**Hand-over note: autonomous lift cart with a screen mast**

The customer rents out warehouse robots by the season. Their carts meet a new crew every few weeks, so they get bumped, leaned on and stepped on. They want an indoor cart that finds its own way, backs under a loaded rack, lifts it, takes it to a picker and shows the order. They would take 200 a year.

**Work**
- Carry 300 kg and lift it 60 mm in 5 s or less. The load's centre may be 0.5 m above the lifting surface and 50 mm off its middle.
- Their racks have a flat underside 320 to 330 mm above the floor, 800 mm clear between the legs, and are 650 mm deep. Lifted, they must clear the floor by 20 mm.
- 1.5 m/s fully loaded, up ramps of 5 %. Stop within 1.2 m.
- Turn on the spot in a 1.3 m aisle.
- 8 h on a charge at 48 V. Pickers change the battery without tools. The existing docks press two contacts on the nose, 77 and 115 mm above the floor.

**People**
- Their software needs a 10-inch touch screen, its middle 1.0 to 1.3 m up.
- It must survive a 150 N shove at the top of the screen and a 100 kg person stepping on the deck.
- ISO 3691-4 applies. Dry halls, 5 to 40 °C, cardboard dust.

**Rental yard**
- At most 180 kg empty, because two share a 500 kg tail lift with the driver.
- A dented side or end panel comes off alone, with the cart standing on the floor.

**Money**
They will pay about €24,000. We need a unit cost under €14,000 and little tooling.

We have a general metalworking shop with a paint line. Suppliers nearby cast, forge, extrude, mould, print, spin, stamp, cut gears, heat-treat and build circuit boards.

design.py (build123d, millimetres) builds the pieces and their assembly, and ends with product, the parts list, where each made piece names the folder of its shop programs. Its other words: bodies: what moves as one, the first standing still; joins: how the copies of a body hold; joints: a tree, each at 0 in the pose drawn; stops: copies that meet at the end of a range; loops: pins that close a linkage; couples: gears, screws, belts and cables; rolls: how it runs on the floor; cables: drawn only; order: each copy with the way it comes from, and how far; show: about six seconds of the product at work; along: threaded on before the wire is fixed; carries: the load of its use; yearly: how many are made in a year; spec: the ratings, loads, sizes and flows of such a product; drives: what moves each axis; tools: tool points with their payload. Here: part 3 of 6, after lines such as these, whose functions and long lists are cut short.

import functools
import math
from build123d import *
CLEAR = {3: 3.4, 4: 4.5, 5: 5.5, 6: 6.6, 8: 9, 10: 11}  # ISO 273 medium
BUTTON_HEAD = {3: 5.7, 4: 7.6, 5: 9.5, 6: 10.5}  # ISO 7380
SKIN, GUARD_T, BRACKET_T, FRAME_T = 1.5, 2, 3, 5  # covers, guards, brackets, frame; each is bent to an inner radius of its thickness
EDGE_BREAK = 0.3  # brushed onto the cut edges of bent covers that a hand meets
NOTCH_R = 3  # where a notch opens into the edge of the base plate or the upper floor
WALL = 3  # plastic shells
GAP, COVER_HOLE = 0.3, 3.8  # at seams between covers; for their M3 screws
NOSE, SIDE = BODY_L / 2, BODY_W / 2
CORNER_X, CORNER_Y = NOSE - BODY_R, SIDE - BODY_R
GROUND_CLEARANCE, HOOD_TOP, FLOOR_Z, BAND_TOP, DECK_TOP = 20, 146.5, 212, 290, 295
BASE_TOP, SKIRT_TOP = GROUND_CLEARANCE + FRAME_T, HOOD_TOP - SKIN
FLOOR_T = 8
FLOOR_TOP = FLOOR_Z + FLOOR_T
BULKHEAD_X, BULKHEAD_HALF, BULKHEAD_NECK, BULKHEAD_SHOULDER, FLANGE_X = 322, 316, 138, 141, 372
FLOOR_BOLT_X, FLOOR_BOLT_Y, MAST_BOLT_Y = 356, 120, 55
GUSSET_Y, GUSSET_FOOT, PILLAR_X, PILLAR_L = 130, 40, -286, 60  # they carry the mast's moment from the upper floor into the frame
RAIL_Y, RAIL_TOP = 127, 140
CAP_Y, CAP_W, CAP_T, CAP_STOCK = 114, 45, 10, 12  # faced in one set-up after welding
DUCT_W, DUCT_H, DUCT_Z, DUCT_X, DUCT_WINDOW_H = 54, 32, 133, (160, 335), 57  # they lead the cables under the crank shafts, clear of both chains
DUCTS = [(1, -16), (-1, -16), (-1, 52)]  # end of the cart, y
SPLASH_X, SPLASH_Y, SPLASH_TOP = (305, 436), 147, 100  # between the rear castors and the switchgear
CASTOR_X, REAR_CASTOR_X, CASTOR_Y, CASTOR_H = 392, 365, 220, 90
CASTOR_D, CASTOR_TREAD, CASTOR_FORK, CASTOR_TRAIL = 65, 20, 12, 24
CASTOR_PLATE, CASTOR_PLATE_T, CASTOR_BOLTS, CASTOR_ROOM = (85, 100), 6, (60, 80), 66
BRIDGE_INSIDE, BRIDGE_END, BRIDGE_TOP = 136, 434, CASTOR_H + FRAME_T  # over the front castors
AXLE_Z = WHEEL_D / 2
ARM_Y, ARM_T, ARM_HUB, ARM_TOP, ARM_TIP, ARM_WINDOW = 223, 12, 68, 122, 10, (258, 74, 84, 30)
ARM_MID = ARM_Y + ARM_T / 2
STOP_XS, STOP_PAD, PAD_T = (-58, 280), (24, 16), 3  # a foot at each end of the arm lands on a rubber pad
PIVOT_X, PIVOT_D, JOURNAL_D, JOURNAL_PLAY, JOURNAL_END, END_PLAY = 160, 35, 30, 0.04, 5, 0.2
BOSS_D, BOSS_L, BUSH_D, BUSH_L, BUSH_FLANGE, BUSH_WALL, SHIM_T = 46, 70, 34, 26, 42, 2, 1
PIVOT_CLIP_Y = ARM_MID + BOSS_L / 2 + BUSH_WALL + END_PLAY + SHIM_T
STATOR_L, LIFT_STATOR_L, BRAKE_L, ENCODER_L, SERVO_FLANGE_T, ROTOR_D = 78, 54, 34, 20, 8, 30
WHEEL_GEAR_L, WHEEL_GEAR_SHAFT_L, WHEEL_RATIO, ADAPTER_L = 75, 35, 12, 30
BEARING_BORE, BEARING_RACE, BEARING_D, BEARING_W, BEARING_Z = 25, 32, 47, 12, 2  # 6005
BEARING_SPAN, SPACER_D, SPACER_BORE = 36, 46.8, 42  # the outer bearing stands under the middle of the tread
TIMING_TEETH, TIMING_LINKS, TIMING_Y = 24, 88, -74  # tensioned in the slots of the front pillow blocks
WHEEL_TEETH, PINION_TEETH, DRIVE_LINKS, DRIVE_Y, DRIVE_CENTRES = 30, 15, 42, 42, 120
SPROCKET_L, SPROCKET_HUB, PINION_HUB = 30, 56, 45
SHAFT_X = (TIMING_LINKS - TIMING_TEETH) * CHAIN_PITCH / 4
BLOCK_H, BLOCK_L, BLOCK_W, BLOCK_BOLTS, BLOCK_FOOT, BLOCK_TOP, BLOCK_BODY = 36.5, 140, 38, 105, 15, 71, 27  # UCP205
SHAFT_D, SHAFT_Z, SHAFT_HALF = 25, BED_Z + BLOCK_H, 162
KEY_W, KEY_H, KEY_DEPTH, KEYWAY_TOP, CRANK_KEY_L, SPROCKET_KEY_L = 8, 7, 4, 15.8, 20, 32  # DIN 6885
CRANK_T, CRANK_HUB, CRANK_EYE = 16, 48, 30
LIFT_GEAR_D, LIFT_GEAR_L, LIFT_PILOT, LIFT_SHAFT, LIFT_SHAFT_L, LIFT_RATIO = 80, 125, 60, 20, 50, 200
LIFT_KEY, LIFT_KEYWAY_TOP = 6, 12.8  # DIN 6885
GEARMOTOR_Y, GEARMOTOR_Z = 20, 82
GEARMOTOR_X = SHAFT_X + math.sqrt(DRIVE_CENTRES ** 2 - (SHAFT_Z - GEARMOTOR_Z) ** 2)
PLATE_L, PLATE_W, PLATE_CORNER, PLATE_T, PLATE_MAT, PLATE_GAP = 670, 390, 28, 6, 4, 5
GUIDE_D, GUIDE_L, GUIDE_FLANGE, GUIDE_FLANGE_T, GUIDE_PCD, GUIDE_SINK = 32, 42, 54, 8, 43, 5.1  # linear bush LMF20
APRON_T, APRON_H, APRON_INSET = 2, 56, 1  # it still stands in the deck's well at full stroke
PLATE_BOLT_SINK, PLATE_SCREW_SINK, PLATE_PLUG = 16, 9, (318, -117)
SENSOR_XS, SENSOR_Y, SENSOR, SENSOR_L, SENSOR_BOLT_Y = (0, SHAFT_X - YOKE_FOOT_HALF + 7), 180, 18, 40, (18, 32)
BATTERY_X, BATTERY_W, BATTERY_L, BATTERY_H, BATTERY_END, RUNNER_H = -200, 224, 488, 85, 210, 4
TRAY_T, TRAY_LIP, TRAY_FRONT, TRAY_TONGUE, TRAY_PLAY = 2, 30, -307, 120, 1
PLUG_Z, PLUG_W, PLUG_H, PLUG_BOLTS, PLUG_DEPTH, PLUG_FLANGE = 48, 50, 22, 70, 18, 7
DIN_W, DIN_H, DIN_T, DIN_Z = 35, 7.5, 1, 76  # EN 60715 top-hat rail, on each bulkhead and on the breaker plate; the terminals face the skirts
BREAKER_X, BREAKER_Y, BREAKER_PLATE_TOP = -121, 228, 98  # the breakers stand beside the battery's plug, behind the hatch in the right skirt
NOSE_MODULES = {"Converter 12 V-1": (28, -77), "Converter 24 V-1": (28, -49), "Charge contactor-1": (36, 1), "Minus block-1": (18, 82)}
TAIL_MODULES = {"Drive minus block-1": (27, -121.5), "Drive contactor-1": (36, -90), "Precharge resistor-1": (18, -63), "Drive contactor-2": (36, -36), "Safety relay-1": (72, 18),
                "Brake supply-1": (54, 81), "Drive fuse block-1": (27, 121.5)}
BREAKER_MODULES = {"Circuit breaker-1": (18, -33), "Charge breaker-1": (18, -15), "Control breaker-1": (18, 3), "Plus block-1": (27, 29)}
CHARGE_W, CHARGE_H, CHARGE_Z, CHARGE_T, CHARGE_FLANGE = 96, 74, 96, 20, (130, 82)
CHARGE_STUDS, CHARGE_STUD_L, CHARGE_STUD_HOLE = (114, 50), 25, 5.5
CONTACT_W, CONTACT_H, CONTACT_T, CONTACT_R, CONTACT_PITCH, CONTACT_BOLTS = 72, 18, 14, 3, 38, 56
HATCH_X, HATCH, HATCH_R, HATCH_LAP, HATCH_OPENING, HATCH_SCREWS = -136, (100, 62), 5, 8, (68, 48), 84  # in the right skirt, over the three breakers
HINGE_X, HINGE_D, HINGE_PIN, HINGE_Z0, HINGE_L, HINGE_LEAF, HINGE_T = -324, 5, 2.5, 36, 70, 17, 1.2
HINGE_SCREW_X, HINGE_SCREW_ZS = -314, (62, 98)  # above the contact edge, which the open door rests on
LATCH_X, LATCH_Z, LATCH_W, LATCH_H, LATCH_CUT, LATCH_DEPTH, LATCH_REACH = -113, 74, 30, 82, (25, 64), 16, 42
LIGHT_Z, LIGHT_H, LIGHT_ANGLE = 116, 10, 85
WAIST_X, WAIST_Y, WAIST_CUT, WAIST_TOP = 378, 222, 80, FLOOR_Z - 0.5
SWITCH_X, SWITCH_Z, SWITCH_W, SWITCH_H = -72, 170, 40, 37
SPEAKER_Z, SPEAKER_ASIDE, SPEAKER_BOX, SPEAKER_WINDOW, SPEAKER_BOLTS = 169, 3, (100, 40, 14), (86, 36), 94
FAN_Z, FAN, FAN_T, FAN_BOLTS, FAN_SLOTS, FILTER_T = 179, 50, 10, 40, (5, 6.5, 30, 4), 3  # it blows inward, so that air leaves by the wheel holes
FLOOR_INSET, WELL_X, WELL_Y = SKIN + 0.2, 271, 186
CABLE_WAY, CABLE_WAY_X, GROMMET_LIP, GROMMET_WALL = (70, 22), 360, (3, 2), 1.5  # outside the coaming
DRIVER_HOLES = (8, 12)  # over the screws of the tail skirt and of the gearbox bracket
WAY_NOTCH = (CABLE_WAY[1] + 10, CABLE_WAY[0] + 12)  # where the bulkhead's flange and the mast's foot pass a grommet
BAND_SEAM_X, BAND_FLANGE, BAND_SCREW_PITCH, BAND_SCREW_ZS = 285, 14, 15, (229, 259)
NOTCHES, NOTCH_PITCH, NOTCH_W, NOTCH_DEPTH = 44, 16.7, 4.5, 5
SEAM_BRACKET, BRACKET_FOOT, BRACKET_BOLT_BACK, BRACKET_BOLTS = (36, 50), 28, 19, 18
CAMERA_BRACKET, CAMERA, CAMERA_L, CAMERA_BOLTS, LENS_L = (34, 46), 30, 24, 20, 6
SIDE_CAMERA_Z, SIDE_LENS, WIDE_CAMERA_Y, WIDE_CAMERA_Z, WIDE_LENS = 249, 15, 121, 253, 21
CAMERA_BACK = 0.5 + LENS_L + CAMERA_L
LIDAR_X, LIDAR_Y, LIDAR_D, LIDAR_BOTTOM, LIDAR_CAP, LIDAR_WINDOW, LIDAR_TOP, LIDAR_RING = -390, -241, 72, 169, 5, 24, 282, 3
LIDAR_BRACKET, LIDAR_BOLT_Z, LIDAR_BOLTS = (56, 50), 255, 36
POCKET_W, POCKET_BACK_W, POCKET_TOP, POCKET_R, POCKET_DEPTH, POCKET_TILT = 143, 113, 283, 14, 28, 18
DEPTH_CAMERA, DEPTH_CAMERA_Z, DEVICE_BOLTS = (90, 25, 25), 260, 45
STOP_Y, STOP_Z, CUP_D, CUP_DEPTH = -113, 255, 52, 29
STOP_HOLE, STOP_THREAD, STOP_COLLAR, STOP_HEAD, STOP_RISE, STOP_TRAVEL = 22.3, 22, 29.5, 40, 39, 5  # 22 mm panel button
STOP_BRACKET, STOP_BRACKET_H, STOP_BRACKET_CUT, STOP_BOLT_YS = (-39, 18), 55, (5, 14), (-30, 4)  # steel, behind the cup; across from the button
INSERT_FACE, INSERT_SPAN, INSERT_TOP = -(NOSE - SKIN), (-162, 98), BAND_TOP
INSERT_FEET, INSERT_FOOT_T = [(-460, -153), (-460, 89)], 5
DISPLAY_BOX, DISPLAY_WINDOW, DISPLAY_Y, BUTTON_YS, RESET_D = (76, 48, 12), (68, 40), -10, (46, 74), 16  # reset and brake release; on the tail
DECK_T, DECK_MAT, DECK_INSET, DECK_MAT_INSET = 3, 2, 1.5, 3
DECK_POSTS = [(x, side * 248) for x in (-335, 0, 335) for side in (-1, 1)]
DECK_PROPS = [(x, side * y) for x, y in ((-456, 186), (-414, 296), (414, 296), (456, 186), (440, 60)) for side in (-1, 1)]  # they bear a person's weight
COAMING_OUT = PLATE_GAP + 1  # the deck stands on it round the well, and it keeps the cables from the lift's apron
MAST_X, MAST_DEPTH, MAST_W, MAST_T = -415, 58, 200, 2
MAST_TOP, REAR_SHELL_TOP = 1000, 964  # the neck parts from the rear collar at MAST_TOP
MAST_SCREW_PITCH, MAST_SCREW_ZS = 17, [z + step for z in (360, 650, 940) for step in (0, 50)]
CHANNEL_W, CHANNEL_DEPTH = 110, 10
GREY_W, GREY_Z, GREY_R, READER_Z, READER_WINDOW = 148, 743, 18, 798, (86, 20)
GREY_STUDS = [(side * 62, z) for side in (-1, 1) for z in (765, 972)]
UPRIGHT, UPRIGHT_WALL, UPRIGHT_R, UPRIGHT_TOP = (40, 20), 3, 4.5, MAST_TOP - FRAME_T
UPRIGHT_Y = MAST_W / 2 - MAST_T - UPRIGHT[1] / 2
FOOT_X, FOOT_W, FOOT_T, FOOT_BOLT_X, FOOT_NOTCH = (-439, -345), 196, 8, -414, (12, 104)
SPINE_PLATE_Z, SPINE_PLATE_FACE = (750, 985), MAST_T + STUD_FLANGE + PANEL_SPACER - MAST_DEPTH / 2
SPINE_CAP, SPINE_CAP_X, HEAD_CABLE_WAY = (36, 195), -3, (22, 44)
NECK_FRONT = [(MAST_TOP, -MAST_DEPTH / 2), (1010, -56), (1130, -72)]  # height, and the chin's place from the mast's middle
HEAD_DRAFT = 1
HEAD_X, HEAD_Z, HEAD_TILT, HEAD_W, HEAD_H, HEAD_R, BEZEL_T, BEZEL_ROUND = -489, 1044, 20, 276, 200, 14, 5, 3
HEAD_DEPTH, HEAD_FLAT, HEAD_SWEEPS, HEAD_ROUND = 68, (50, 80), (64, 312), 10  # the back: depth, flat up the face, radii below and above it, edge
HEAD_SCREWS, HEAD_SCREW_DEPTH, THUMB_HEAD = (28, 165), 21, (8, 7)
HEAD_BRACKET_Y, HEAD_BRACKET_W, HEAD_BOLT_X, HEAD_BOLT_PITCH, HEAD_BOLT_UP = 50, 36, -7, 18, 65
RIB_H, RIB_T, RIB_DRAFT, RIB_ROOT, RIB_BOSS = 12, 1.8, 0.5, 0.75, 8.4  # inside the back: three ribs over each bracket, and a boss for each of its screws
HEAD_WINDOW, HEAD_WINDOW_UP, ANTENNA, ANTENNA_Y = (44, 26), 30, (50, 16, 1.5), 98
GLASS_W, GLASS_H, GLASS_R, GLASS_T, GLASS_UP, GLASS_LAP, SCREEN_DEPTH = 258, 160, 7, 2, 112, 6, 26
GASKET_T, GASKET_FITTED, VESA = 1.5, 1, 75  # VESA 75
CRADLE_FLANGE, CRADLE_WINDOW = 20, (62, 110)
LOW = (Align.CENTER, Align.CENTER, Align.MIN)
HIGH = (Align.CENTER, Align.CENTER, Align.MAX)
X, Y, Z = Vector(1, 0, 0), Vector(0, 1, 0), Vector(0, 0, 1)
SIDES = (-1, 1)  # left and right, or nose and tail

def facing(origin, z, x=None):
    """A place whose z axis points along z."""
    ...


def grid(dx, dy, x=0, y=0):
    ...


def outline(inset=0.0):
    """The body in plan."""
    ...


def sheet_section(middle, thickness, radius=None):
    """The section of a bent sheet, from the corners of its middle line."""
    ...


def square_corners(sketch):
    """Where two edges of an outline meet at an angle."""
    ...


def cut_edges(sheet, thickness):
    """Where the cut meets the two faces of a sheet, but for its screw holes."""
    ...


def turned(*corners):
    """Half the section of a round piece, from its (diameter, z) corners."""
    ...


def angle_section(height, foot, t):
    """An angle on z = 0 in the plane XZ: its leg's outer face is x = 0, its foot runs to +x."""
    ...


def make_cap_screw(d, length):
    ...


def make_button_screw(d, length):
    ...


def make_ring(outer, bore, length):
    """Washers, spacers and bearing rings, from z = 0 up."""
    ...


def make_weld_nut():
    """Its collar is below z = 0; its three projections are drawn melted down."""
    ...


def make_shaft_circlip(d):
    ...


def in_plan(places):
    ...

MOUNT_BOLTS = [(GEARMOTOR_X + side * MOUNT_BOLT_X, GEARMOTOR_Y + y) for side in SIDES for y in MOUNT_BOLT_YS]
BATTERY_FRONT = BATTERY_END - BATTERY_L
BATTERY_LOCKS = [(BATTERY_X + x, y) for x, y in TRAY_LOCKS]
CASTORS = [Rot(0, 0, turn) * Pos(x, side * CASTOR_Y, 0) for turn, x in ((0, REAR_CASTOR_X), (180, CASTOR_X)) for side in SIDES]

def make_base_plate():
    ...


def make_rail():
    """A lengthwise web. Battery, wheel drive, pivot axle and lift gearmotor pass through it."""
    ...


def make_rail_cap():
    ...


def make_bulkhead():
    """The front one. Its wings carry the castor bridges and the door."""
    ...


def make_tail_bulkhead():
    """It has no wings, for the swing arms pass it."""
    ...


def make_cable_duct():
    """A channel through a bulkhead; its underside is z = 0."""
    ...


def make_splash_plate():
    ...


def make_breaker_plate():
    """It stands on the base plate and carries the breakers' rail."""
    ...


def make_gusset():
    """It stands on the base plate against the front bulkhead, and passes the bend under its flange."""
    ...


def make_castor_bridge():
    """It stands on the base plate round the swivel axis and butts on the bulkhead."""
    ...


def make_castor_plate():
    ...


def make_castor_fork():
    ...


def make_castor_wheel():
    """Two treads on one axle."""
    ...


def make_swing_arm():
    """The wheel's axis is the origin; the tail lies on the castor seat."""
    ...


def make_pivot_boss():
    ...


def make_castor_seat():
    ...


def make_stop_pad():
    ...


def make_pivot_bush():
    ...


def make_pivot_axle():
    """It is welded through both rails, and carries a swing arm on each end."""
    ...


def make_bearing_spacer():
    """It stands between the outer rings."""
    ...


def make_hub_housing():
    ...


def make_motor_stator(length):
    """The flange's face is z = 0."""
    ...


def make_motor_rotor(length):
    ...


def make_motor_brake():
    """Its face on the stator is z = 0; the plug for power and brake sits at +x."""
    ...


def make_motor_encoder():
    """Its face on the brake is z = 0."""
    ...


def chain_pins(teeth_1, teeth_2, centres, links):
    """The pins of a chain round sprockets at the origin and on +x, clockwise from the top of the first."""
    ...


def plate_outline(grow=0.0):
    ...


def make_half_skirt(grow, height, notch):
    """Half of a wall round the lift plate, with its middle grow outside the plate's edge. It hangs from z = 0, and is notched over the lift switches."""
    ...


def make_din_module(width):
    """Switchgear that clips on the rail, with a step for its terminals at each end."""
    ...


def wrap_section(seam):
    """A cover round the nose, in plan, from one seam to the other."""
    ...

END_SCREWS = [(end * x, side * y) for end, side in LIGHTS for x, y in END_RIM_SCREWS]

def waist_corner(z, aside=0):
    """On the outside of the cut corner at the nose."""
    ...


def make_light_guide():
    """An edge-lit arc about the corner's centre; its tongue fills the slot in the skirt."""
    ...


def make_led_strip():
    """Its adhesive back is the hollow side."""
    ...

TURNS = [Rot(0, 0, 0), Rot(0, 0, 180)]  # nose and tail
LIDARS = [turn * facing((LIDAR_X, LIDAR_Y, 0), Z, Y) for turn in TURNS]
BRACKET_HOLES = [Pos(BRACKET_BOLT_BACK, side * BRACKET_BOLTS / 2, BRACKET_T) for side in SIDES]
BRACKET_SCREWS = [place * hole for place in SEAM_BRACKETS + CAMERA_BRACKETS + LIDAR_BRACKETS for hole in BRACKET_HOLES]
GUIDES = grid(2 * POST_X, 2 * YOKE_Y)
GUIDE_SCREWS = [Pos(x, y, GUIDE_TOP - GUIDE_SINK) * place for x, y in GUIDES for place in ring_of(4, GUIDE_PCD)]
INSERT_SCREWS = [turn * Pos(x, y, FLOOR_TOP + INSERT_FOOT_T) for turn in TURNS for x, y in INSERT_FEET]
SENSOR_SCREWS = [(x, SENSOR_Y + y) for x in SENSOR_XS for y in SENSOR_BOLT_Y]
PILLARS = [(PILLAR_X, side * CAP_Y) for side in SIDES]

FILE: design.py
FLANGE_NUTS = grid(2 * FLOOR_BOLT_X, 2 * FLOOR_BOLT_Y) + grid(2 * FLOOR_BOLT_X, 2 * MAST_BOLT_Y)
FLOOR_BOLTS = grid(2 * FLOOR_BOLT_X, 2 * FLOOR_BOLT_Y) + [(FLOOR_BOLT_X, side * MAST_BOLT_Y) for side in SIDES] + PILLARS
CABLE_WAYS = [turn * Pos(-CABLE_WAY_X, 0) * Rot(0, 0, 90) for turn in TURNS]
STOP_BRACKETS = [turn * Pos(CUP_DEPTH + WALL - NOSE, STOP_Y, FLOOR_TOP) for turn in TURNS]
STOP_BRACKET_HOLES = [Pos(BRACKET_BOLT_BACK, y, BRACKET_T) for y in STOP_BOLT_YS]
STOP_SCREWS = [place * hole for place in STOP_BRACKETS for hole in STOP_BRACKET_HOLES]
MAST_BOLTS = [(x, side * MAST_BOLT_Y) for x in (FOOT_BOLT_X, -FLOOR_BOLT_X) for side in SIDES]


def make_upper_floor():
    with BuildPart() as floor:
        with BuildSketch() as plan:
            add(outline(FLOOR_INSET))
            RectangleRounded(2 * WELL_X, 2 * WELL_Y, 4, mode=Mode.SUBTRACT)
            with Locations((-NOSE, 0)):
                RectangleRounded(2 * (POCKET_DEPTH + WALL + 1), POCKET_W + 2 * WALL + 2, 4, mode=Mode.SUBTRACT)
            with Locations(*CABLE_WAYS):
                SlotOverall(*CABLE_WAY, mode=Mode.SUBTRACT)
            fillet(square_corners(plan), NOTCH_R)
        extrude(amount=FLOOR_T)
        for d, places in ((GUIDE_D + 0.2, GUIDES), (LIDAR_D + 3, in_plan(LIDARS)), (CLEAR[8], FLOOR_BOLTS + MAST_BOLTS[2:]),
                          (DRIVER_HOLES[0], [p for p in END_SCREWS if p[0] > 0]), (DRIVER_HOLES[1], [p for p in MOUNT_BOLTS if p[0] > WELL_X]),
                          (6, MAST_BOLTS[:2] + DECK_PROPS), (5, in_plan(GUIDE_SCREWS)), (4, in_plan(BRACKET_SCREWS + INSERT_SCREWS + STOP_SCREWS) + DECK_POSTS), (3, SENSOR_SCREWS)):
            with Locations(*places):
                Hole(d / 2)
    return floor.part


def make_grommet():
    """It lines a cable way; the floor's underside is z = 0."""
    (length, width), (lip, high) = CABLE_WAY, GROMMET_LIP
    with BuildPart() as grommet:
        for z, grow, amount in ((-high, lip, high), (0, 0, FLOOR_T), (FLOOR_T, lip, high)):
            with BuildSketch(Plane.XY.offset(z)):
                SlotOverall(length + 2 * grow, width + 2 * grow)
                SlotOverall(length - 2 * GROMMET_WALL, width - 2 * GROMMET_WALL, mode=Mode.SUBTRACT)
            extrude(amount=amount)
    return grommet.part


def make_angle_bracket(width, height):
    with BuildPart() as bracket:
        extrude(angle_section(height, BRACKET_FOOT, BRACKET_T), width / 2, both=True)
        with Locations(*BRACKET_HOLES):
            Hole(CLEAR[4] / 2)
    return bracket.part


def make_seam_bracket():
    with BuildPart() as bracket:
        add(make_angle_bracket(*SEAM_BRACKET))
        with Locations(*[facing((0, side * BAND_SCREW_PITCH / 2, z - FLOOR_TOP), X) for side in SIDES for z in BAND_SCREW_ZS]):
            Hole(3 / 2, BRACKET_T)
    return bracket.part


def make_camera_bracket():
    """Its slots suit the side cameras and the slightly higher one in the nose."""
    with BuildPart() as bracket:
        add(make_angle_bracket(*CAMERA_BRACKET))
        with BuildSketch(Plane.YZ):
            with Locations(*[(side * CAMERA_BOLTS / 2, (SIDE_CAMERA_Z + WIDE_CAMERA_Z) / 2 - FLOOR_TOP) for side in SIDES]):
                SlotCenterToCenter(WIDE_CAMERA_Z - SIDE_CAMERA_Z, CLEAR[3], rotation=90)
            with Locations((0, (SIDE_CAMERA_Z + WIDE_CAMERA_Z) / 2 - FLOOR_TOP)):
                SlotCenterToCenter(WIDE_CAMERA_Z - SIDE_CAMERA_Z, 9, rotation=90)  # for the plug
        extrude(amount=BRACKET_T, mode=Mode.SUBTRACT)
    return bracket.part


def make_lidar_bracket():
    """The scan plane is levelled in its slots."""
    with BuildPart() as bracket:
        add(make_angle_bracket(*LIDAR_BRACKET))
        with BuildSketch(Plane.YZ):
            with Locations(*[(side * LIDAR_BOLTS / 2, LIDAR_BOLT_Z - FLOOR_TOP) for side in SIDES]):
                SlotCenterToCenter(4, CLEAR[4], rotation=90)
        extrude(amount=BRACKET_T, mode=Mode.SUBTRACT)
    return bracket.part


def make_stop_bracket():
    """It takes a kick on the stop button into the upper floor. Its foot is cut back beside the mast."""
    (start, end), (cut, rise) = STOP_BRACKET, STOP_BRACKET_CUT
    with BuildPart() as bracket:
        extrude(Pos(0, start, 0) * angle_section(STOP_BRACKET_H, BRACKET_FOOT, BRACKET_T), end - start, dir=Y)
        fillet(bracket.edges().filter_by(Axis.X).group_by(Axis.Z)[-1], 8)
        with Locations((0, end, 0)):
            Box(2 * BRACKET_FOOT, 2 * cut, 2 * rise, mode=Mode.SUBTRACT)
        with Locations(facing((0, 0, STOP_Z - FLOOR_TOP), X)):
            Hole(STOP_HOLE / 2, BRACKET_T)
        with Locations(*STOP_BRACKET_HOLES):
            Hole(CLEAR[4] / 2, BRACKET_T)
    return bracket.part


def make_camera(lens):
    """Its back is z = 0."""
    with BuildPart() as camera:
        Box(CAMERA, CAMERA, CAMERA_L, align=LOW)
        fillet(camera.edges().filter_by(Axis.Z), 3)
        Cylinder(lens / 2, CAMERA_L + LENS_L, align=LOW)
        chamfer(camera.edges().group_by(Axis.Z)[-1], 1.5)
        with GridLocations(CAMERA_BOLTS, 0, 2, 1):
            Hole(3 / 2, 7)
    return camera.part


def make_lidar_housing():
    """It hangs head down through the upper floor."""
    with BuildPart() as housing:
        with BuildSketch(Plane.XY.offset(FLOOR_TOP + 2)):
            RectangleRounded(LIDAR_D, LIDAR_D, 10)
        extrude(amount=LIDAR_TOP - FLOOR_TOP - 2)
        neck = LIDAR_BOTTOM + LIDAR_CAP + LIDAR_WINDOW
        revolve(turned((0, neck), (LIDAR_D - 12, neck), (LIDAR_D - 8, FLOOR_TOP + 2), (0, FLOOR_TOP + 2)), Axis.Z)
        with Locations((0, 0, neck)):
            Cylinder(LIDAR_D / 2 - 4, LIDAR_RING, align=LOW)
        with Locations(*[facing((LIDAR_D / 2, side * LIDAR_BOLTS / 2, LIDAR_BOLT_Z), X) for side in SIDES]):
            Hole(4 / 2, 8)
    return housing.part


def make_lidar_window():
    with BuildPart() as window:
        with Locations((0, 0, LIDAR_BOTTOM + LIDAR_CAP)):
            Cone(LIDAR_D / 2 - 8, LIDAR_D / 2 - 6, LIDAR_WINDOW, align=LOW)
    return window.part


def make_lidar_cap():
    with BuildPart() as cap:
        with Locations((0, 0, LIDAR_BOTTOM)):
            Cylinder(LIDAR_D / 2, LIDAR_CAP, align=LOW)
        chamfer(cap.edges().filter_by(GeomType.CIRCLE), 1)
    return cap.part


STOP_SEAT = facing((CUP_DEPTH - NOSE, STOP_Y, STOP_Z), -X, Z)
POCKET_LEAN = math.radians(POCKET_TILT)
POCKET_WALL = facing((POCKET_DEPTH - NOSE - (DEPTH_CAMERA_Z - FLOOR_Z) * math.tan(POCKET_LEAN), 0, DEPTH_CAMERA_Z), (-math.cos(POCKET_LEAN), 0, -math.sin(POCKET_LEAN)), Y)

DISPLAY_SEAT = facing((INSERT_FACE, DISPLAY_Y, STOP_Z), -X, Y)
BUTTON_SEATS = [facing((INSERT_FACE, y, STOP_Z), -X, Y) for y in BUTTON_YS]


def pocket_section(depth, grow):
    """The nose's pocket at a depth behind the skin: it is open below and narrows inward."""
    width = POCKET_W + (POCKET_BACK_W - POCKET_W) * (depth - SKIN) / (POCKET_DEPTH - SKIN) + 2 * grow
    with BuildSketch(Plane.YZ.offset(depth - NOSE)) as section:
        with Locations((0, POCKET_TOP + grow)):
            RectangleRounded(width, 2 * (POCKET_TOP - FLOOR_Z), POCKET_R + grow, align=(Align.CENTER, Align.MAX))
    return section.sketch


def make_pocket(grow):
    with BuildPart() as pocket:
        loft([pocket_section(SKIN, grow), pocket_section(POCKET_DEPTH + 2 * WALL, grow)])
        split(bisect_by=Plane(POCKET_WALL).offset(-grow))
        split(bisect_by=Plane.XY.offset(FLOOR_Z))
    return pocket.part


def make_insert_frame():
    """What the inserts at nose and tail share: a backing wall, two feet and the stop button's cup."""
    with BuildPart() as frame:
        with Locations((INSERT_FACE, INSERT_SPAN[0], FLOOR_TOP)):
            Box(WALL, INSERT_SPAN[1] - INSERT_SPAN[0], INSERT_TOP - FLOOR_TOP, align=(Align.MIN,) * 3)
        for x, y in INSERT_FEET:
            with Locations((INSERT_FACE, y, FLOOR_TOP)):
                Box(x + 8 - INSERT_FACE, 18, INSERT_FOOT_T, align=(Align.MIN, Align.CENTER, Align.MIN))
            with Locations((x, y)):
                Hole(CLEAR[4] / 2, FLOOR_TOP + INSERT_FOOT_T)
        with Locations(STOP_SEAT * Pos(0, 0, -WALL)):
            Cylinder(CUP_D / 2 + WALL, CUP_DEPTH + WALL - SKIN, align=LOW)
        with Locations(STOP_SEAT):
            Cylinder(CUP_D / 2, CUP_DEPTH, align=LOW, mode=Mode.SUBTRACT)
            Hole(STOP_HOLE / 2, WALL)
    return frame.part


def make_nose_insert():
    length, height, depth = DEPTH_CAMERA
    with BuildPart() as insert:
        add(make_insert_frame())
        add(make_pocket(WALL))
        with BuildSketch(Plane(POCKET_WALL).offset(-1)):
            SlotOverall(length + 2 * WALL, height + 2 * WALL)
        extrude(amount=1 - depth - WALL)
        add(make_pocket(0), mode=Mode.SUBTRACT)
        with BuildSketch(Plane(POCKET_WALL).offset(1)):
            SlotOverall(length + 2 * GAP, height + 2 * GAP)
        extrude(amount=-1 - depth, mode=Mode.SUBTRACT)
        with Locations(POCKET_WALL * Pos(0, 0, -depth)):
            Hole(6, WALL)
            with GridLocations(DEVICE_BOLTS, 0, 2, 1):
                Hole(CLEAR[3] / 2, WALL)
    return insert.part


def make_tail_insert():
    length, height, depth = DISPLAY_BOX
    with BuildPart() as insert:
        add(make_insert_frame())
        with Locations(DISPLAY_SEAT):
            Box(length + 2 * WALL, height + 2 * WALL, depth + WALL, align=HIGH)
            Box(length + 2 * GAP, height + 2 * GAP, depth, align=HIGH, mode=Mode.SUBTRACT)
            Hole(6, depth + WALL)
            with GridLocations(DEVICE_BOLTS, 0, 2, 1):
                Hole(CLEAR[3] / 2, depth + WALL)
        with Locations(*BUTTON_SEATS):
            Hole(RESET_D / 2 + 0.15, WALL)
    return insert.part


def make_depth_camera():
    length, height, depth = DEPTH_CAMERA
    with BuildPart() as camera:
        with BuildSketch():
            SlotOverall(length, height)
        extrude(amount=-depth)
        with GridLocations(20, 0, 4, 1):
            Hole(5, 0.8)  # two infrared lenses, projector, colour lens
        with Locations((0, 0, -depth)):
            with GridLocations(DEVICE_BOLTS, 0, 2, 1):
                Hole(3 / 2, 7)
    return camera.part


def make_display():
    with BuildPart() as display:
        Box(*DISPLAY_BOX, align=HIGH)
        with Locations((0, 0, -DISPLAY_BOX[2])):
            with GridLocations(DEVICE_BOLTS, 0, 2, 1):
                Hole(3 / 2, 7)
    return display.part


def make_push_button():
    with BuildPart() as button:
        revolve(turned((0, 1.4), (RESET_D + 2, 1.4), (RESET_D + 3, 0), (RESET_D, 0), (RESET_D, -22), (0, -22)), Axis.Z)
    return button.part


def make_stop_body():
    with BuildPart() as body:
        revolve(turned((0, 5), (18.1, 5), (18.1, 11), (STOP_COLLAR - 2, 11), (STOP_COLLAR, 10), (STOP_COLLAR, 0), (STOP_THREAD, 0), (STOP_THREAD, -13), (0, -13)), Axis.Z)
    return body.part


def make_stop_head():
    with BuildPart() as head:
        with Locations((0, 0, STOP_RISE)):
            Cylinder(STOP_HEAD / 2, 19, align=HIGH)
        fillet(head.edges().group_by(Axis.Z)[-1], 3)
        with Locations((0, 0, 5 + STOP_TRAVEL)):
            Cylinder(9, 12, align=LOW)
    return head.part


def make_stop_contacts():
    with BuildPart() as contacts:
        with Locations((0, 0, -13)):
            Cylinder(14, 6, align=HIGH)
        with Locations((0, 0, -19)):
            with GridLocations(0, 10, 1, 2):
                Box(38, 9.7, 28, align=HIGH)
    return contacts.part


NOTCH_XS = [(k - (NOTCHES - 1) / 2) * NOTCH_PITCH for k in range(NOTCHES)]


def make_band_end():
    with BuildPart() as band:
        extrude(Plane.XY.offset(FLOOR_Z) * wrap_section(BAND_SEAM_X + GAP), BAND_TOP - FLOOR_Z, dir=Z)
        with BuildSketch(Plane.XZ):
            with Locations(*[(x, BAND_TOP) for x in NOTCH_XS if x < -BAND_SEAM_X]):
                Rectangle(NOTCH_W, 2 * NOTCH_DEPTH)
            with Locations(*[(-BAND_SEAM_X - BAND_SCREW_PITCH / 2, z) for z in BAND_SCREW_ZS]):
                Circle(CLEAR[3] / 2)
        extrude(amount=SIDE, both=True, mode=Mode.SUBTRACT)
        with Locations(facing((-NOSE, STOP_Y, STOP_Z), X)):
            Hole(CUP_D / 2, 2 * SKIN)
    return band.part


def make_band_nose(brushed=True):
    with BuildPart() as band:
        add(make_band_end())
        extrude(pocket_section(SKIN, 0), 2 * SKIN, dir=-X, mode=Mode.SUBTRACT)
        with Locations(facing((-NOSE, WIDE_CAMERA_Y, WIDE_CAMERA_Z), X)):
            Hole(WIDE_LENS / 2 + 0.5, 2 * SKIN)
        if brushed:
            chamfer(cut_edges(band.part, SKIN), EDGE_BREAK)
    return band.part


def make_band_tail(brushed=True):
    with BuildPart() as band:
        add(make_band_end())
        with Locations(DISPLAY_SEAT):
            Box(*DISPLAY_WINDOW, 4 * SKIN, mode=Mode.SUBTRACT)
        with Locations(*BUTTON_SEATS):
            Hole(RESET_D / 2 + 2, 2 * SKIN)
        if brushed:
            chamfer(cut_edges(band.part, SKIN), EDGE_BREAK)
    return band.part


def make_band_side(brushed=True):
    """Its outer face is y = 0. The notches run right through the bend of its top flange."""
    top = BAND_TOP - SKIN / 2
    with BuildPart() as band:
        extrude(Plane.YZ * sheet_section([(SKIN / 2, FLOOR_Z), (SKIN / 2, top), (BAND_FLANGE, top)], SKIN), BAND_SEAM_X - GAP, both=True)
        with Locations(*[(x, 0, BAND_TOP) for x in NOTCH_XS if abs(x) < BAND_SEAM_X]):
            Box(NOTCH_W, 2 * NOTCH_DEPTH, 2 * NOTCH_DEPTH, mode=Mode.SUBTRACT)
        with BuildSketch(Plane.XZ):
            with Locations(*[(end * (BAND_SEAM_X - BAND_SCREW_PITCH / 2), z) for end in SIDES for z in BAND_SCREW_ZS]):
                Circle(CLEAR[3] / 2)
            with Locations((0, SIDE_CAMERA_Z)):
                Circle(SIDE_LENS / 2 + 0.5)
        extrude(amount=-SKIN, mode=Mode.SUBTRACT)
        if brushed:
            chamfer(cut_edges(band.part, SKIN), EDGE_BREAK)
    return band.part


def deck_outline(inset, screw_hole):
    """With the well for the lift plate, and the way for the mast's spine, which the shells hide."""
    with BuildSketch() as plan:
        add(outline(inset))
        add(plate_outline(PLATE_GAP), mode=Mode.SUBTRACT)
        with Locations((MAST_X + SPINE_CAP_X, 0)):
            Rectangle(SPINE_CAP[0] + 2, 2 * UPRIGHT_Y, mode=Mode.SUBTRACT)
        with Locations(*[(MAST_X, side * UPRIGHT_Y) for side in SIDES]):
            Rectangle(2 * (SPINE_CAP[0] / 2 + 1 - SPINE_CAP_X), UPRIGHT[1] + 2, mode=Mode.SUBTRACT)
        with Locations(*DECK_POSTS):
            Circle(screw_hole / 2, mode=Mode.SUBTRACT)
    return plan.sketch


def make_deck():
    with BuildPart() as deck:
        extrude(deck_outline(DECK_INSET, CLEAR[4]), DECK_T)
    return deck.part


def make_deck_coaming():
    """Half of the wall round the well; it is welded under the deck and stands on the upper floor."""
    height = BAND_TOP - FLOOR_TOP
    return make_half_skirt(COAMING_OUT + APRON_T / 2, height, height - SENSOR - 1)


def make_deck_mat():
    with BuildPart() as mat:
        extrude(deck_outline(DECK_MAT_INSET, PLATE_SCREW_SINK), DECK_MAT)
    return mat.part


# ================================================================ mast; x = 0 is its middle
def make_mast_foot():
    with BuildPart() as foot:
        with BuildSketch():
            with Locations((sum(FOOT_X) / 2 - MAST_X, 0)):
                RectangleRounded(FOOT_X[1] - FOOT_X[0], FOOT_W, 4)
            with Locations((FOOT_X[0] - MAST_X, 0)):  # passes the depth camera
                RectangleRounded(2 * FOOT_NOTCH[0], FOOT_NOTCH[1], 4, mode=Mode.SUBTRACT)
            with Locations((-CABLE_WAY_X - WAY_NOTCH[0] / 2 - MAST_X, 0)):
                RectangleRounded(2 * WAY_NOTCH[0], WAY_NOTCH[1], 8, align=(Align.MIN, Align.CENTER), mode=Mode.SUBTRACT)
        extrude(amount=FOOT_T)
        for d, places in ((6, MAST_BOLTS[:2]), (8, MAST_BOLTS[2:])):
            with Locations(*[(x - MAST_X, y) for x, y in places]):
                Hole(CLEAR[d] / 2)
    return foot.part


def make_upright():
    foot = FLOOR_TOP + FOOT_T
    with BuildPart() as upright:
        with BuildSketch():
            RectangleRounded(*UPRIGHT, UPRIGHT_R)
            RectangleRounded(UPRIGHT[0] - 2 * UPRIGHT_WALL, UPRIGHT[1] - 2 * UPRIGHT_WALL, UPRIGHT_R - UPRIGHT_WALL, mode=Mode.SUBTRACT)
        extrude(amount=UPRIGHT_TOP - foot)
        with Locations(*[facing((end * MAST_SCREW_PITCH / 2, UPRIGHT[1] / 2, z - foot), Y) for end in SIDES for z in MAST_SCREW_ZS]):
            Hole(3 / 2, UPRIGHT_WALL)
    return upright.part


def make_spine_plate():
    """It carries the reader and the grey panel; y is the height above the floor."""
    with BuildPart() as plate:
        with BuildSketch():
            with Locations((0, SPINE_PLATE_Z[0])):
                Rectangle(2 * UPRIGHT_Y - UPRIGHT[1], SPINE_PLATE_Z[1] - SPINE_PLATE_Z[0], align=(Align.CENTER, Align.MIN))
            with Locations((0, (READER_Z + SPINE_PLATE_Z[1]) / 2)):
                RectangleRounded(100, 130, 15, mode=Mode.SUBTRACT)
        extrude(amount=BRACKET_T)
        with Locations(*GREY_STUDS, *[(side * DEVICE_BOLTS / 2, READER_Z) for side in SIDES]):
            Hole(CLEAR[3] / 2)
    return plate.part


HEAD_BOLTS = [(HEAD_BOLT_X, side * HEAD_BRACKET_Y + k * HEAD_BOLT_PITCH / 2) for side in SIDES for k in SIDES]


def make_spine_cap():
    with BuildPart() as cap:
        with BuildSketch():
            with Locations((SPINE_CAP_X, 0)):
                RectangleRounded(*SPINE_CAP, 3)
                RectangleRounded(HEAD_CABLE_WAY[0] + 3, HEAD_CABLE_WAY[1] + 3, 9.5, mode=Mode.SUBTRACT)  # the cables touch only the neck's plastic
        extrude(amount=FRAME_T)
        with Locations(*HEAD_BOLTS):
            Hole(5 / 2)
    return cap.part


def make_front_shell(brushed=True):
    face, wall = (MAST_T - MAST_DEPTH) / 2, (MAST_W - MAST_T) / 2
    with BuildPart() as shell:
        extrude(Plane.XY.offset(DECK_TOP) * sheet_section([(-GAP, -wall), (face, -wall), (face, wall), (-GAP, wall)], MAST_T), MAST_TOP - GAP - DECK_TOP, dir=Z)
        with BuildSketch(Plane.YZ.offset(face)):
            with Locations((0, GREY_Z - GAP)):
                RectangleRounded(GREY_W + 2 * GAP, MAST_TOP, GREY_R + GAP, align=(Align.CENTER, Align.MIN))
        extrude(amount=MAST_T, both=True, mode=Mode.SUBTRACT)
        with Locations(*[facing((-MAST_SCREW_PITCH / 2, 0, z), Y) for z in MAST_SCREW_ZS]):
            Hole(COVER_HOLE / 2)
        if brushed:
            chamfer(cut_edges(shell.part, MAST_T), EDGE_BREAK)
    return shell.part


def make_rear_half(low, high):
    """A length of the mast's rear half, with its shallow channel."""
    face, wall = (MAST_DEPTH - MAST_T) / 2, (MAST_W - MAST_T) / 2
    half = [(face - CHANNEL_DEPTH, CHANNEL_W / 2 - CHANNEL_DEPTH), (face, CHANNEL_W / 2), (face, wall), (GAP, wall)]
    with BuildPart() as shell:
        extrude(Plane.XY.offset(low) * sheet_section([(x, -y) for x, y in half[::-1]] + half, MAST_T), high - low, dir=Z)
        with Locations(*[facing((MAST_SCREW_PITCH / 2, 0, z), Y) for z in MAST_SCREW_ZS if low < z < high]):
            Hole(COVER_HOLE / 2)
    return shell.part


def make_rear_shell(brushed=True):
    with BuildPart() as shell:
        add(make_rear_half(DECK_TOP, REAR_SHELL_TOP))
        if brushed:
            chamfer(cut_edges(shell.part, MAST_T), EDGE_BREAK)
    return shell.part


def make_mast_collar():
    return make_rear_half(REAR_SHELL_TOP + GAP, MAST_TOP - GAP)


def make_grey_panel():
    """It lies flush in the front shell; y is the height above the floor."""
    with BuildPart() as panel:
        with BuildSketch() as flat:
            with Locations((0, GREY_Z)):
                Rectangle(GREY_W, MAST_TOP - GAP - GREY_Z, align=(Align.CENTER, Align.MIN))
            fillet(flat.vertices().group_by(Axis.Y)[0], GREY_R)
            with Locations((0, READER_Z)):
                SlotOverall(*READER_WINDOW, mode=Mode.SUBTRACT)
        extrude(amount=MAST_T)
    return panel.part


def make_reader():
    """Its back is z = 0."""
    depth = MAST_DEPTH / 2 + SPINE_PLATE_FACE
    with BuildPart() as reader:
        Box(READER_WINDOW[0] + 8, READER_WINDOW[1] + 12, depth - MAST_T - 0.5, align=LOW)
        with BuildSketch():
            SlotOverall(READER_WINDOW[0] - 2 * GAP, READER_WINDOW[1] - 2 * GAP)
        extrude(amount=depth - 1)
        with GridLocations(DEVICE_BOLTS, 0, 2, 1):
            Hole(3 / 2, 7)
    return reader.part


def make_antenna():
    with BuildPart() as antenna:
        Box(*ANTENNA, align=LOW)
    return antenna.part


# ================================================================ head; on HEAD_FACE z points out of the screen and y up it
HEAD_LEAN = math.radians(HEAD_TILT)
HEAD_FACE = facing((HEAD_X - MAST_X, 0, HEAD_Z), (-math.cos(HEAD_LEAN), 0, math.sin(HEAD_LEAN)), -Y)
HEAD_SIDE = HEAD_W / 2 - (HEAD_SCREW_DEPTH - BEZEL_T - BUTTON_HEAD[3] / 2) * math.tan(math.radians(HEAD_DRAFT))
HEAD_SIDE_SCREWS = [facing((side * HEAD_SIDE, up, -HEAD_SCREW_DEPTH), X * side) for side in SIDES for up in HEAD_SCREWS]
HEAD_BACK_SCREWS = [(-y, HEAD_BOLT_UP) for _, y in HEAD_BOLTS]
RIB_TOP = WALL + RIB_H - HEAD_DEPTH


def head_outline(inset=0.0):
    with BuildSketch() as plan:
        with Locations((0, HEAD_H / 2)):
            RectangleRounded(HEAD_W - 2 * inset, HEAD_H - 2 * inset, HEAD_R - inset)
    return plan.sketch


@functools.cache
def make_head_body(inset):
    """The head behind its bezel, or with an inset the room inside it."""
    (low, high), (below, above) = HEAD_FLAT, HEAD_SWEEPS
    with BuildPart() as body:
        extrude(Plane.XY.offset(-BEZEL_T) * head_outline(inset), HEAD_DEPTH, dir=-Z, taper=HEAD_DRAFT)
        with BuildSketch(Plane.YZ.offset(-HEAD_W)):
            with BuildLine():
                lower = CenterArc((low, below - HEAD_DEPTH), below - inset, -90, -65)
                upper = CenterArc((high, above - HEAD_DEPTH), above - inset, -90, 25)
                Line(lower @ 0, upper @ 0)
                Polyline(upper @ 1, ((upper @ 1).X, 0), ((lower @ 1).X, 0), lower @ 1)
            make_face()
        extrude(amount=2 * HEAD_W, dir=X, mode=Mode.INTERSECT)
        fillet([edge for edge in body.edges() if edge.bounding_box().max.Z < -HEAD_DEPTH / 2 and (abs(edge.center().X) > 1 or not low - 1 < edge.center().Y < high + 1)], HEAD_ROUND - inset)
    return body.part


def make_head_window():
    """The way for the cables, which the neck hides."""
    with BuildPart() as window:
        with BuildSketch(Plane.XY.offset(-HEAD_DEPTH / 2)):
            with Locations((0, HEAD_WINDOW_UP)):
                RectangleRounded(*HEAD_WINDOW, 6)
        extrude(amount=-HEAD_DEPTH, taper=2)
    return window.part


def make_head_ribs():
    """They carry a push on the head to the brackets' screws, and run out into the sweeps of its back."""
    with BuildPart() as ribs:
        with BuildSketch(Plane.XY.offset(WALL / 2 - HEAD_DEPTH)) as plan:
            with Locations(*[(side * HEAD_BRACKET_Y, HEAD_H / 2) for side in SIDES]):
                with GridLocations(HEAD_BOLT_PITCH, 0, 3, 1):
                    Rectangle(RIB_T, HEAD_H)
            with Locations(*HEAD_BACK_SCREWS):
                Rectangle(HEAD_BOLT_PITCH, RIB_T)
                Circle(RIB_BOSS / 2)
            fillet(plan.vertices().filter_by(lambda v: abs(v.Y - HEAD_BOLT_UP) < RIB_T), WALL / 2)
        extrude(amount=WALL / 2 + RIB_H, taper=RIB_DRAFT)
        add(make_head_body(WALL / 2), mode=Mode.INTERSECT)
    return ribs.part


def make_head_shell(drilled=True):
    with BuildPart() as shell:
        add(make_head_body(0))
        add(make_head_body(WALL), mode=Mode.SUBTRACT)
        add(make_head_ribs())
        fillet(shell.edges(Select.NEW).filter_by(lambda edge: edge.center().Z < RIB_TOP - RIB_ROOT), RIB_ROOT)
        add(make_head_window(), mode=Mode.SUBTRACT)
        with Locations(*[(x, y, RIB_TOP) for x, y in HEAD_BACK_SCREWS]):
            Cone(CLEAR[4] / 2, CLEAR[4] / 2 + (WALL + RIB_H) * math.tan(math.radians(RIB_DRAFT)), WALL + RIB_H, align=HIGH, mode=Mode.SUBTRACT)
        if drilled:
            with Locations(*HEAD_SIDE_SCREWS):
                Hole(CLEAR[3] / 2, 2 * WALL)
    return shell.part


@functools.cache
def make_neck_body(inset):
    """The mast's top with the chin under the screen, or with an inset the room inside it."""
    (floor, foot), (knee, chin), (top, front) = NECK_FRONT
    with BuildPart() as body:
        with BuildSketch(Plane.XY.offset(floor)):
            with Locations((MAST_DEPTH / 2 - inset, 0)):
                RectangleRounded(MAST_W, MAST_W - 2 * inset, 2 * MAST_T - inset, align=(Align.MAX, Align.CENTER))
        extrude(amount=top + 1 - floor, taper=-HEAD_DRAFT)
        with BuildSketch(Plane.XZ.offset(-MAST_W)):
            Polygon((foot + 0.15 * inset, floor + inset), (MAST_DEPTH, floor + inset), (MAST_DEPTH, top + 1), (front + inset, top + 1), (chin + 0.9 * inset, knee + 0.75 * inset), align=None)
        extrude(amount=2 * MAST_W, mode=Mode.INTERSECT)
        if inset:
            fillet([edge for edge in body.edges() if edge.bounding_box().max.Z < knee + inset or edge.center().X < foot and edge.center().Z < top], 0.9)
    return body.part


def make_neck_relief():
    """All that lies above the neck's rim: the head, with a gap round it."""
    with BuildPart() as relief:
        add(HEAD_FACE * make_head_body(-GAP))
        extrude(HEAD_FACE * Plane.XY.offset(-BEZEL_T).location * head_outline(-GAP), HEAD_DEPTH, dir=HEAD_FACE.z_axis.direction)
        with Locations((0, 0, NECK_FRONT[-1][0])):
            Box(2 * HEAD_H, 2 * HEAD_W, HEAD_H, align=LOW)
    return relief.part


def make_neck():
    with BuildPart() as neck:
        add(make_neck_body(0))
        add(make_neck_body(WALL), mode=Mode.SUBTRACT)
        add(make_neck_relief(), mode=Mode.SUBTRACT)
        with BuildSketch(Plane.XY.offset(MAST_TOP)):
            with Locations((SPINE_CAP_X, 0)):
                RectangleRounded(*HEAD_CABLE_WAY, 8)
            with Locations(*HEAD_BOLTS):
                Circle(CLEAR[5] / 2)
        extrude(amount=WALL, mode=Mode.SUBTRACT)
    return neck.part


def make_head_bracket():
    """It stands in the neck and leans with the head, whose flat back it carries."""
    knee, tip = ((HEAD_FACE * Pos(0, up, -HEAD_DEPTH - FRAME_T / 2)).position for up in (HEAD_FLAT[0] - 5, HEAD_FLAT[1] - 4))
    foot = MAST_TOP + WALL + FRAME_T / 2
    with BuildPart() as bracket:
        extrude(Plane.XZ * sheet_section([(HEAD_BOLT_X - 12, foot), (knee.X, foot), (knee.X, knee.Z), (tip.X, tip.Z)], FRAME_T), HEAD_BRACKET_W / 2, both=True)
        with Locations(*[(HEAD_BOLT_X, side * HEAD_BOLT_PITCH / 2, foot) for side in SIDES]):
            Hole(CLEAR[5] / 2, FRAME_T)
        with Locations(*[HEAD_FACE * Pos(side * HEAD_BOLT_PITCH / 2, HEAD_BOLT_UP, -HEAD_DEPTH) for side in SIDES]):
            Hole(4 / 2, FRAME_T)
    return bracket.part


def glass_outline(grow):
    with BuildSketch() as plan:
        with Locations((0, GLASS_UP)):
            RectangleRounded(GLASS_W + 2 * grow, GLASS_H + 2 * grow, max(GLASS_R + grow, 2))
    return plan.sketch


def make_bezel_blank():
    with BuildPart() as blank:
        extrude(head_outline(), -BEZEL_T)
        extrude(glass_outline(0.5 - GLASS_LAP), -BEZEL_T, mode=Mode.SUBTRACT)
    return blank.part


def make_bezel():
    with BuildPart() as bezel:
        add(make_bezel_blank())
        fillet(bezel.faces().sort_by(Axis.Z)[-1].outer_wire().edges(), BEZEL_ROUND)
        extrude(glass_outline(GAP), -GLASS_T - GASKET_FITTED, mode=Mode.SUBTRACT)
    return bezel.part


def make_screen():
    with BuildPart() as screen:
        extrude(glass_outline(0), -GLASS_T)
        extrude(glass_outline(-GLASS_LAP), -SCREEN_DEPTH)
        with Locations(*[(x, y, -SCREEN_DEPTH) for x, y in grid(VESA, VESA, 0, GLASS_UP)]):
            Hole(4 / 2, 8)
    return screen.part


def make_screen_gasket():
    with BuildPart() as gasket:
        with BuildSketch():
            add(glass_outline(0))
            add(glass_outline(0.5 - GLASS_LAP), mode=Mode.SUBTRACT)
        extrude(amount=GASKET_T)
    return gasket.part


def make_screen_cradle():
    """It carries the screen and takes the head's four side screws; the glass then holds the bezel on the shell's rim."""
    flange, back = HEAD_SIDE - WALL - GAP - BRACKET_T / 2, -SCREEN_DEPTH - BRACKET_T / 2
    low, high = HEAD_SCREWS[0] - 8, HEAD_SCREWS[1] + 8
    with BuildPart() as cradle:
        section = sheet_section([(-flange, back + CRADLE_FLANGE), (-flange, back), (flange, back), (flange, back + CRADLE_FLANGE)], BRACKET_T)
        extrude(Plane.XZ.offset(-low) * section, high - low, dir=Y)
        with BuildSketch():
            with Locations((0, GLASS_UP)):
                RectangleRounded(VESA - 25, VESA - 25, 8)
                with GridLocations(VESA, VESA, 2, 2):
                    Circle(CLEAR[4] / 2)
            with Locations(*[(side * (VESA + CRADLE_WINDOW[0] + 30) / 2, (low + high) / 2) for side in SIDES]):
                RectangleRounded(*CRADLE_WINDOW, 8)
        extrude(amount=-HEAD_DEPTH, mode=Mode.SUBTRACT)
        with Locations(*HEAD_SIDE_SCREWS):
            Hole(3 / 2, 2 * WALL + BRACKET_T)
    return cradle.part


# ================================================================ where the copies sit
ON_EDGE = Location(Plane.XZ)  # a flat piece stood up along the cart; its thickness runs to -y
HANDS = TURNS[::-1]  # left and right, or nose and tail, for pieces drawn on the right or at the tail
CASTOR_AXLES = [place * facing((-CASTOR_TRAIL, 0, CASTOR_D / 2), Y) for place in CASTORS]
HUBS = [facing((0, side * (ARM_Y + ARM_T), AXLE_Z), Y * side, Z) for side in SIDES]
HUB_BEARINGS = [hub * Pos(0, 0, BEARING_Z + k * BEARING_SPAN) for hub in HUBS for k in (0, 1)]
PIVOTS = [facing((PIVOT_X, side * PIVOT_CLIP_Y, AXLE_Z), Y * side, Z) for side in SIDES]
LIFT_GEARBOX = facing((GEARMOTOR_X, GEARMOTOR_Y, GEARMOTOR_Z), Y, Z)
MOTORS = [hub * Pos(0, 0, -ARM_T - WHEEL_GEAR_L) for hub in HUBS] + [LIFT_GEARBOX * Pos(0, 0, -LIFT_GEAR_L) * Rot(0, 0, -90)]  # left, right, lift
BRAKES = [place * Pos(0, 0, -length) for place, length in zip(MOTORS, (STATOR_L, STATOR_L, LIFT_STATOR_L))]
ENCODERS = [place * Pos(0, 0, -BRAKE_L) for place in BRAKES]
SHAFTS = [facing((end * SHAFT_X, 0, SHAFT_Z), Y, Z) for end in SIDES]
BLOCKS = [Pos(end * SHAFT_X, side * CAP_Y, SHAFT_Z) for end in SIDES for side in SIDES]
BLOCK_AXES = [facing((end * SHAFT_X, side * CAP_Y, SHAFT_Z), -Y * side, Z) for end in SIDES for side in SIDES]
BLOCK_FEET = [place * Pos(end * BLOCK_BOLTS / 2, 0, BLOCK_FOOT - BLOCK_H) for place in BLOCKS for end in SIDES]
CRANKS = [facing((end * SHAFT_X, side * SHAFT_HALF, SHAFT_Z), Y * side, Z) for end in SIDES for side in SIDES]
KEY_SEAT = SHAFT_D / 2 - KEY_DEPTH
TIMING_SPROCKETS = [shaft * Pos(0, 0, TIMING_Y) for shaft in SHAFTS]
CHAIN_WHEEL, PINION = facing((SHAFT_X, DRIVE_Y, SHAFT_Z), -Y, Z), facing((GEARMOTOR_X, DRIVE_Y, GEARMOTOR_Z), Y, Z)
DRIVE_PINS = chain_pins(WHEEL_TEETH, PINION_TEETH, DRIVE_CENTRES, DRIVE_LINKS)
DRIVE_SLANT = math.degrees(math.atan2(SHAFT_X - GEARMOTOR_X, GEARMOTOR_Z - SHAFT_Z))
WHEEL_PHASE = DRIVE_SLANT + X.get_signed_angle(DRIVE_PINS[0], Z)
PINION_PHASE = -DRIVE_SLANT - X.get_signed_angle(max(DRIVE_PINS, key=lambda pin: pin.X) - X * DRIVE_CENTRES, Z)
KEY_TOPS = ([place * Pos(KEY_SEAT + KEY_H, 0, -CRANK_T / 2) for place in CRANKS] + [place * Pos(KEY_SEAT + KEY_H, 0, SPROCKET_L / 2) for place in TIMING_SPROCKETS + [CHAIN_WHEEL]]
            + [PINION * Pos(LIFT_SHAFT / 2 + 0.4 * LIFT_KEY, 0, SPROCKET_L / 2)])
BATTERY_PLUG = facing((BATTERY_X, BATTERY_END + TRAY_T, BASE_TOP + PLUG_Z), Y, X)
BATTERY_FOOT_SEAT = facing((BATTERY_X, BATTERY_FRONT, BASE_TOP + TRAY_T), Z, -Y)
LOCKS = [Pos(x, y, BASE_TOP + TRAY_T + BRACKET_T) for x, y in BATTERY_LOCKS]
DIN_RAILS = [facing((end * (BULKHEAD_X + FRAME_T), 0, DIN_Z), X * end, Z) for end in SIDES] + [facing((BREAKER_X, BREAKER_Y, DIN_Z), Y, Z)]
RAIL_MODULES = (NOSE_MODULES, TAIL_MODULES, BREAKER_MODULES)
MODULE_WIDTHS = {name: width for modules in RAIL_MODULES for name, (width, _) in modules.items()}
MODULES = {name: rail * Pos(0, along) for rail, modules in zip(DIN_RAILS, RAIL_MODULES) for name, (_, along) in modules.items()}
HATCH_SEAT = facing((HATCH_X, SIDE - SKIN, DIN_Z), Y, X)
PADS = [facing((CONTACT_T - NOSE, 0, CHARGE_Z + side * CONTACT_PITCH / 2), X, Y * side) for side in SIDES]
BLOCK_BACKS = [facing((CHARGE_T - NOSE, y, z), X) for y, z in grid(*CHARGE_STUDS, 0, CHARGE_Z)]
CASTOR_BOLT_PLACES = [place * Pos(x, y) for place in CASTORS for x, y in grid(*CASTOR_BOLTS)]
HINGE, LATCH = Pos(HINGE_X, -SIDE, HINGE_Z0), facing((LATCH_X, -SIDE, LATCH_Z), -Y, X)
HINGE_SCREWS = [facing((HINGE_SCREW_X, -SIDE, z), -Y) for z in HINGE_SCREW_ZS]
DOOR_POST_SEAT = facing((-BULKHEAD_X - FRAME_T, SKIN + HINGE_T - SIDE, HINGE_Z0 + HINGE_L / 2), Y, -X)
LIGHT_PLACES = [Pos(0, 0, LIGHT_Z) * turn * Rot(flip, 0, 0) * Pos(CORNER_X, CORNER_Y, 0) for turn in HANDS for flip in (0, 180)]
MAIN_SWITCH = facing((SWITCH_X, -WAIST_Y, SWITCH_Z), -Y, X)
SPEAKER, FAN_SEAT = waist_corner(SPEAKER_Z, SPEAKER_ASIDE), TURNS[1] * waist_corner(FAN_Z)
CAMERAS = [facing((0, side * (SIDE - CAMERA_BACK), SIDE_CAMERA_Z), Y * side, X) for side in SIDES] + [facing((CAMERA_BACK - NOSE, WIDE_CAMERA_Y, WIDE_CAMERA_Z), -X, Y)]
STOPS = [turn * STOP_SEAT for turn in TURNS]
DISPLAY, RESET, RELEASE = (TURNS[1] * seat for seat in [DISPLAY_SEAT] + BUTTON_SEATS)
BAND_SCREWS = [facing((end * (BAND_SEAM_X + k * BAND_SCREW_PITCH / 2), side * SIDE, z), Y * side) for side in SIDES for end in SIDES for k in SIDES for z in BAND_SCREW_ZS]
MAST = Pos(MAST_X, 0, 0)
MAST_SCREWS = [MAST * facing((end * MAST_SCREW_PITCH / 2, side * MAST_W / 2, z), Y * side) for side in SIDES for end in SIDES for z in MAST_SCREW_ZS]
SPINE_PLATE, GREY_PANEL = (MAST * facing((x, 0, 0), X, Y) for x in (SPINE_PLATE_FACE, -MAST_DEPTH / 2))
READER = MAST * facing((SPINE_PLATE_FACE, 0, READER_Z), -X, Y)
HEAD = MAST * HEAD_FACE
ANTENNAS = [HEAD * Pos(side * ANTENNA_Y, HEAD_BOLT_UP, WALL - HEAD_DEPTH) for side in SIDES]

SCREEN_BACK = HEAD * facing((0, GLASS_UP, -SCREEN_DEPTH), -Z, X)


def at(points, z):
    return [Pos(x, y, z) for x, y in points]


def from_behind(place, pitch, depth):
    """Two screws that come from behind into a bought device."""
    return [place * facing((side * pitch / 2, 0, -depth), -Z) for side in SIDES]


def clipped_on(name):
    return MODULES[name] * make_din_module(MODULE_WIDTHS[name])


if __name__ == "__main__":
    cap, button = make_cap_screw, make_button_screw
    rail, rail_cap, bridge = make_rail(), make_rail_cap(), make_castor_bridge()
    stator, rotor, brake, encoder = make_motor_stator(STATOR_L), make_motor_rotor(STATOR_L), make_motor_brake(), make_motor_encoder()
    guide, strip = make_light_guide(), make_led_strip()
    assembly = Compound(children=[
        Pos(0, 0, GROUND_CLEARANCE) * make_base_plate(),  # Base plate-1
        *[Pos(0, side * (RAIL_Y + FRAME_T / 2) + FRAME_T / 2, 0) * ON_EDGE * rail for side in SIDES],  # Rail
        *[Pos(0, side * CAP_Y, RAIL_TOP) * rail_cap for side in SIDES],  # Rail cap
        HANDS[0] * Pos(BULKHEAD_X, 0, 0) * make_bulkhead(),  # Bulkhead-1
        Pos(BULKHEAD_X, 0, 0) * make_tail_bulkhead(),  # Tail bulkhead-1
        *[Pos(0, y, DUCT_Z) * HANDS[end > 0] * make_cable_duct() for end, y in DUCTS],  # Cable duct
        *[Pos(0, side * SPLASH_Y, 0) * ON_EDGE * make_splash_plate() for side in SIDES],  # Splash plate
        Pos(BREAKER_X, BREAKER_Y, 0) * ON_EDGE * make_breaker_plate(),  # Breaker plate-1
        *[Pos(0, side * (GUSSET_Y + FRAME_T / 2), 0) * ON_EDGE * make_gusset() for side in SIDES],  # Gusset
        *[place * Rot(180, 0, 0) * make_weld_nut() for place in at(FLANGE_NUTS, FLOOR_Z - FRAME_T)],  # Flange nut
        *[place * Pos(0, 0, BASE_TOP) * bridge for place in CASTORS[2:]],  # Castor bridge
        *[place * Pos(0, 0, CASTOR_H) * make_castor_plate() for place in CASTORS],  # Castor plate
        *[place * Pos(0, 0, CASTOR_H) * make_castor_fork() for place in CASTORS],  # Castor fork
        *[place * make_castor_wheel() for place in CASTOR_AXLES],  # Castor wheel
        *[place * Pos(0, 0, BRIDGE_TOP) * make_weld_nut() for place in CASTOR_BOLT_PLACES[8:]],  # Castor nut
        *[place * facing((0, 0, CASTOR_H - CASTOR_PLATE_T), -Z) * cap(8, 20) for place in CASTOR_BOLT_PLACES],  # Castor screw

        *[Pos(0, side * ARM_MID + ARM_T / 2, AXLE_Z) * ON_EDGE * make_swing_arm() for side in SIDES],  # Swing arm
        *[facing((PIVOT_X, side * ARM_MID, AXLE_Z), Y) * make_pivot_boss() for side in SIDES],  # Pivot boss
        *[place * Pos(0, 0, CASTOR_H) * make_castor_seat() for place in CASTORS[:2]],  # Castor seat
        *[facing((PIVOT_X, side * ARM_MID + end * BOSS_L / 2, AXLE_Z), Y * end) * make_pivot_bush() for side in SIDES for end in SIDES],  # Pivot bush
        facing((PIVOT_X, 0, AXLE_Z), Y, Z) * make_pivot_axle(),  # Pivot axle-1
        *[place * Pos(0, 0, -SHIM_T) * make_ring(BUSH_FLANGE, JOURNAL_D, SHIM_T) for place in PIVOTS],  # Pivot shim
        *[place * make_shaft_circlip(JOURNAL_D) for place in PIVOTS],  # Pivot circlip
        *[Pos(x, side * ARM_MID, BASE_TOP) * make_stop_pad() for side in SIDES for x in STOP_XS],  # Stop pad
        *[hub * make_hub_housing() for hub in HUBS],  # Hub housing
        *[place * make_ring(BEARING_D, BEARING_RACE, BEARING_W) for place in HUB_BEARINGS],  # Hub bearing outer ring
        *[place * make_ring(BEARING_RACE, BEARING_BORE, BEARING_W) for place in HUB_BEARINGS],  # Hub bearing inner ring
        *[hub * Pos(0, 0, BEARING_Z + BEARING_W) * make_bearing_spacer() for hub in HUBS],  # Bearing spacer
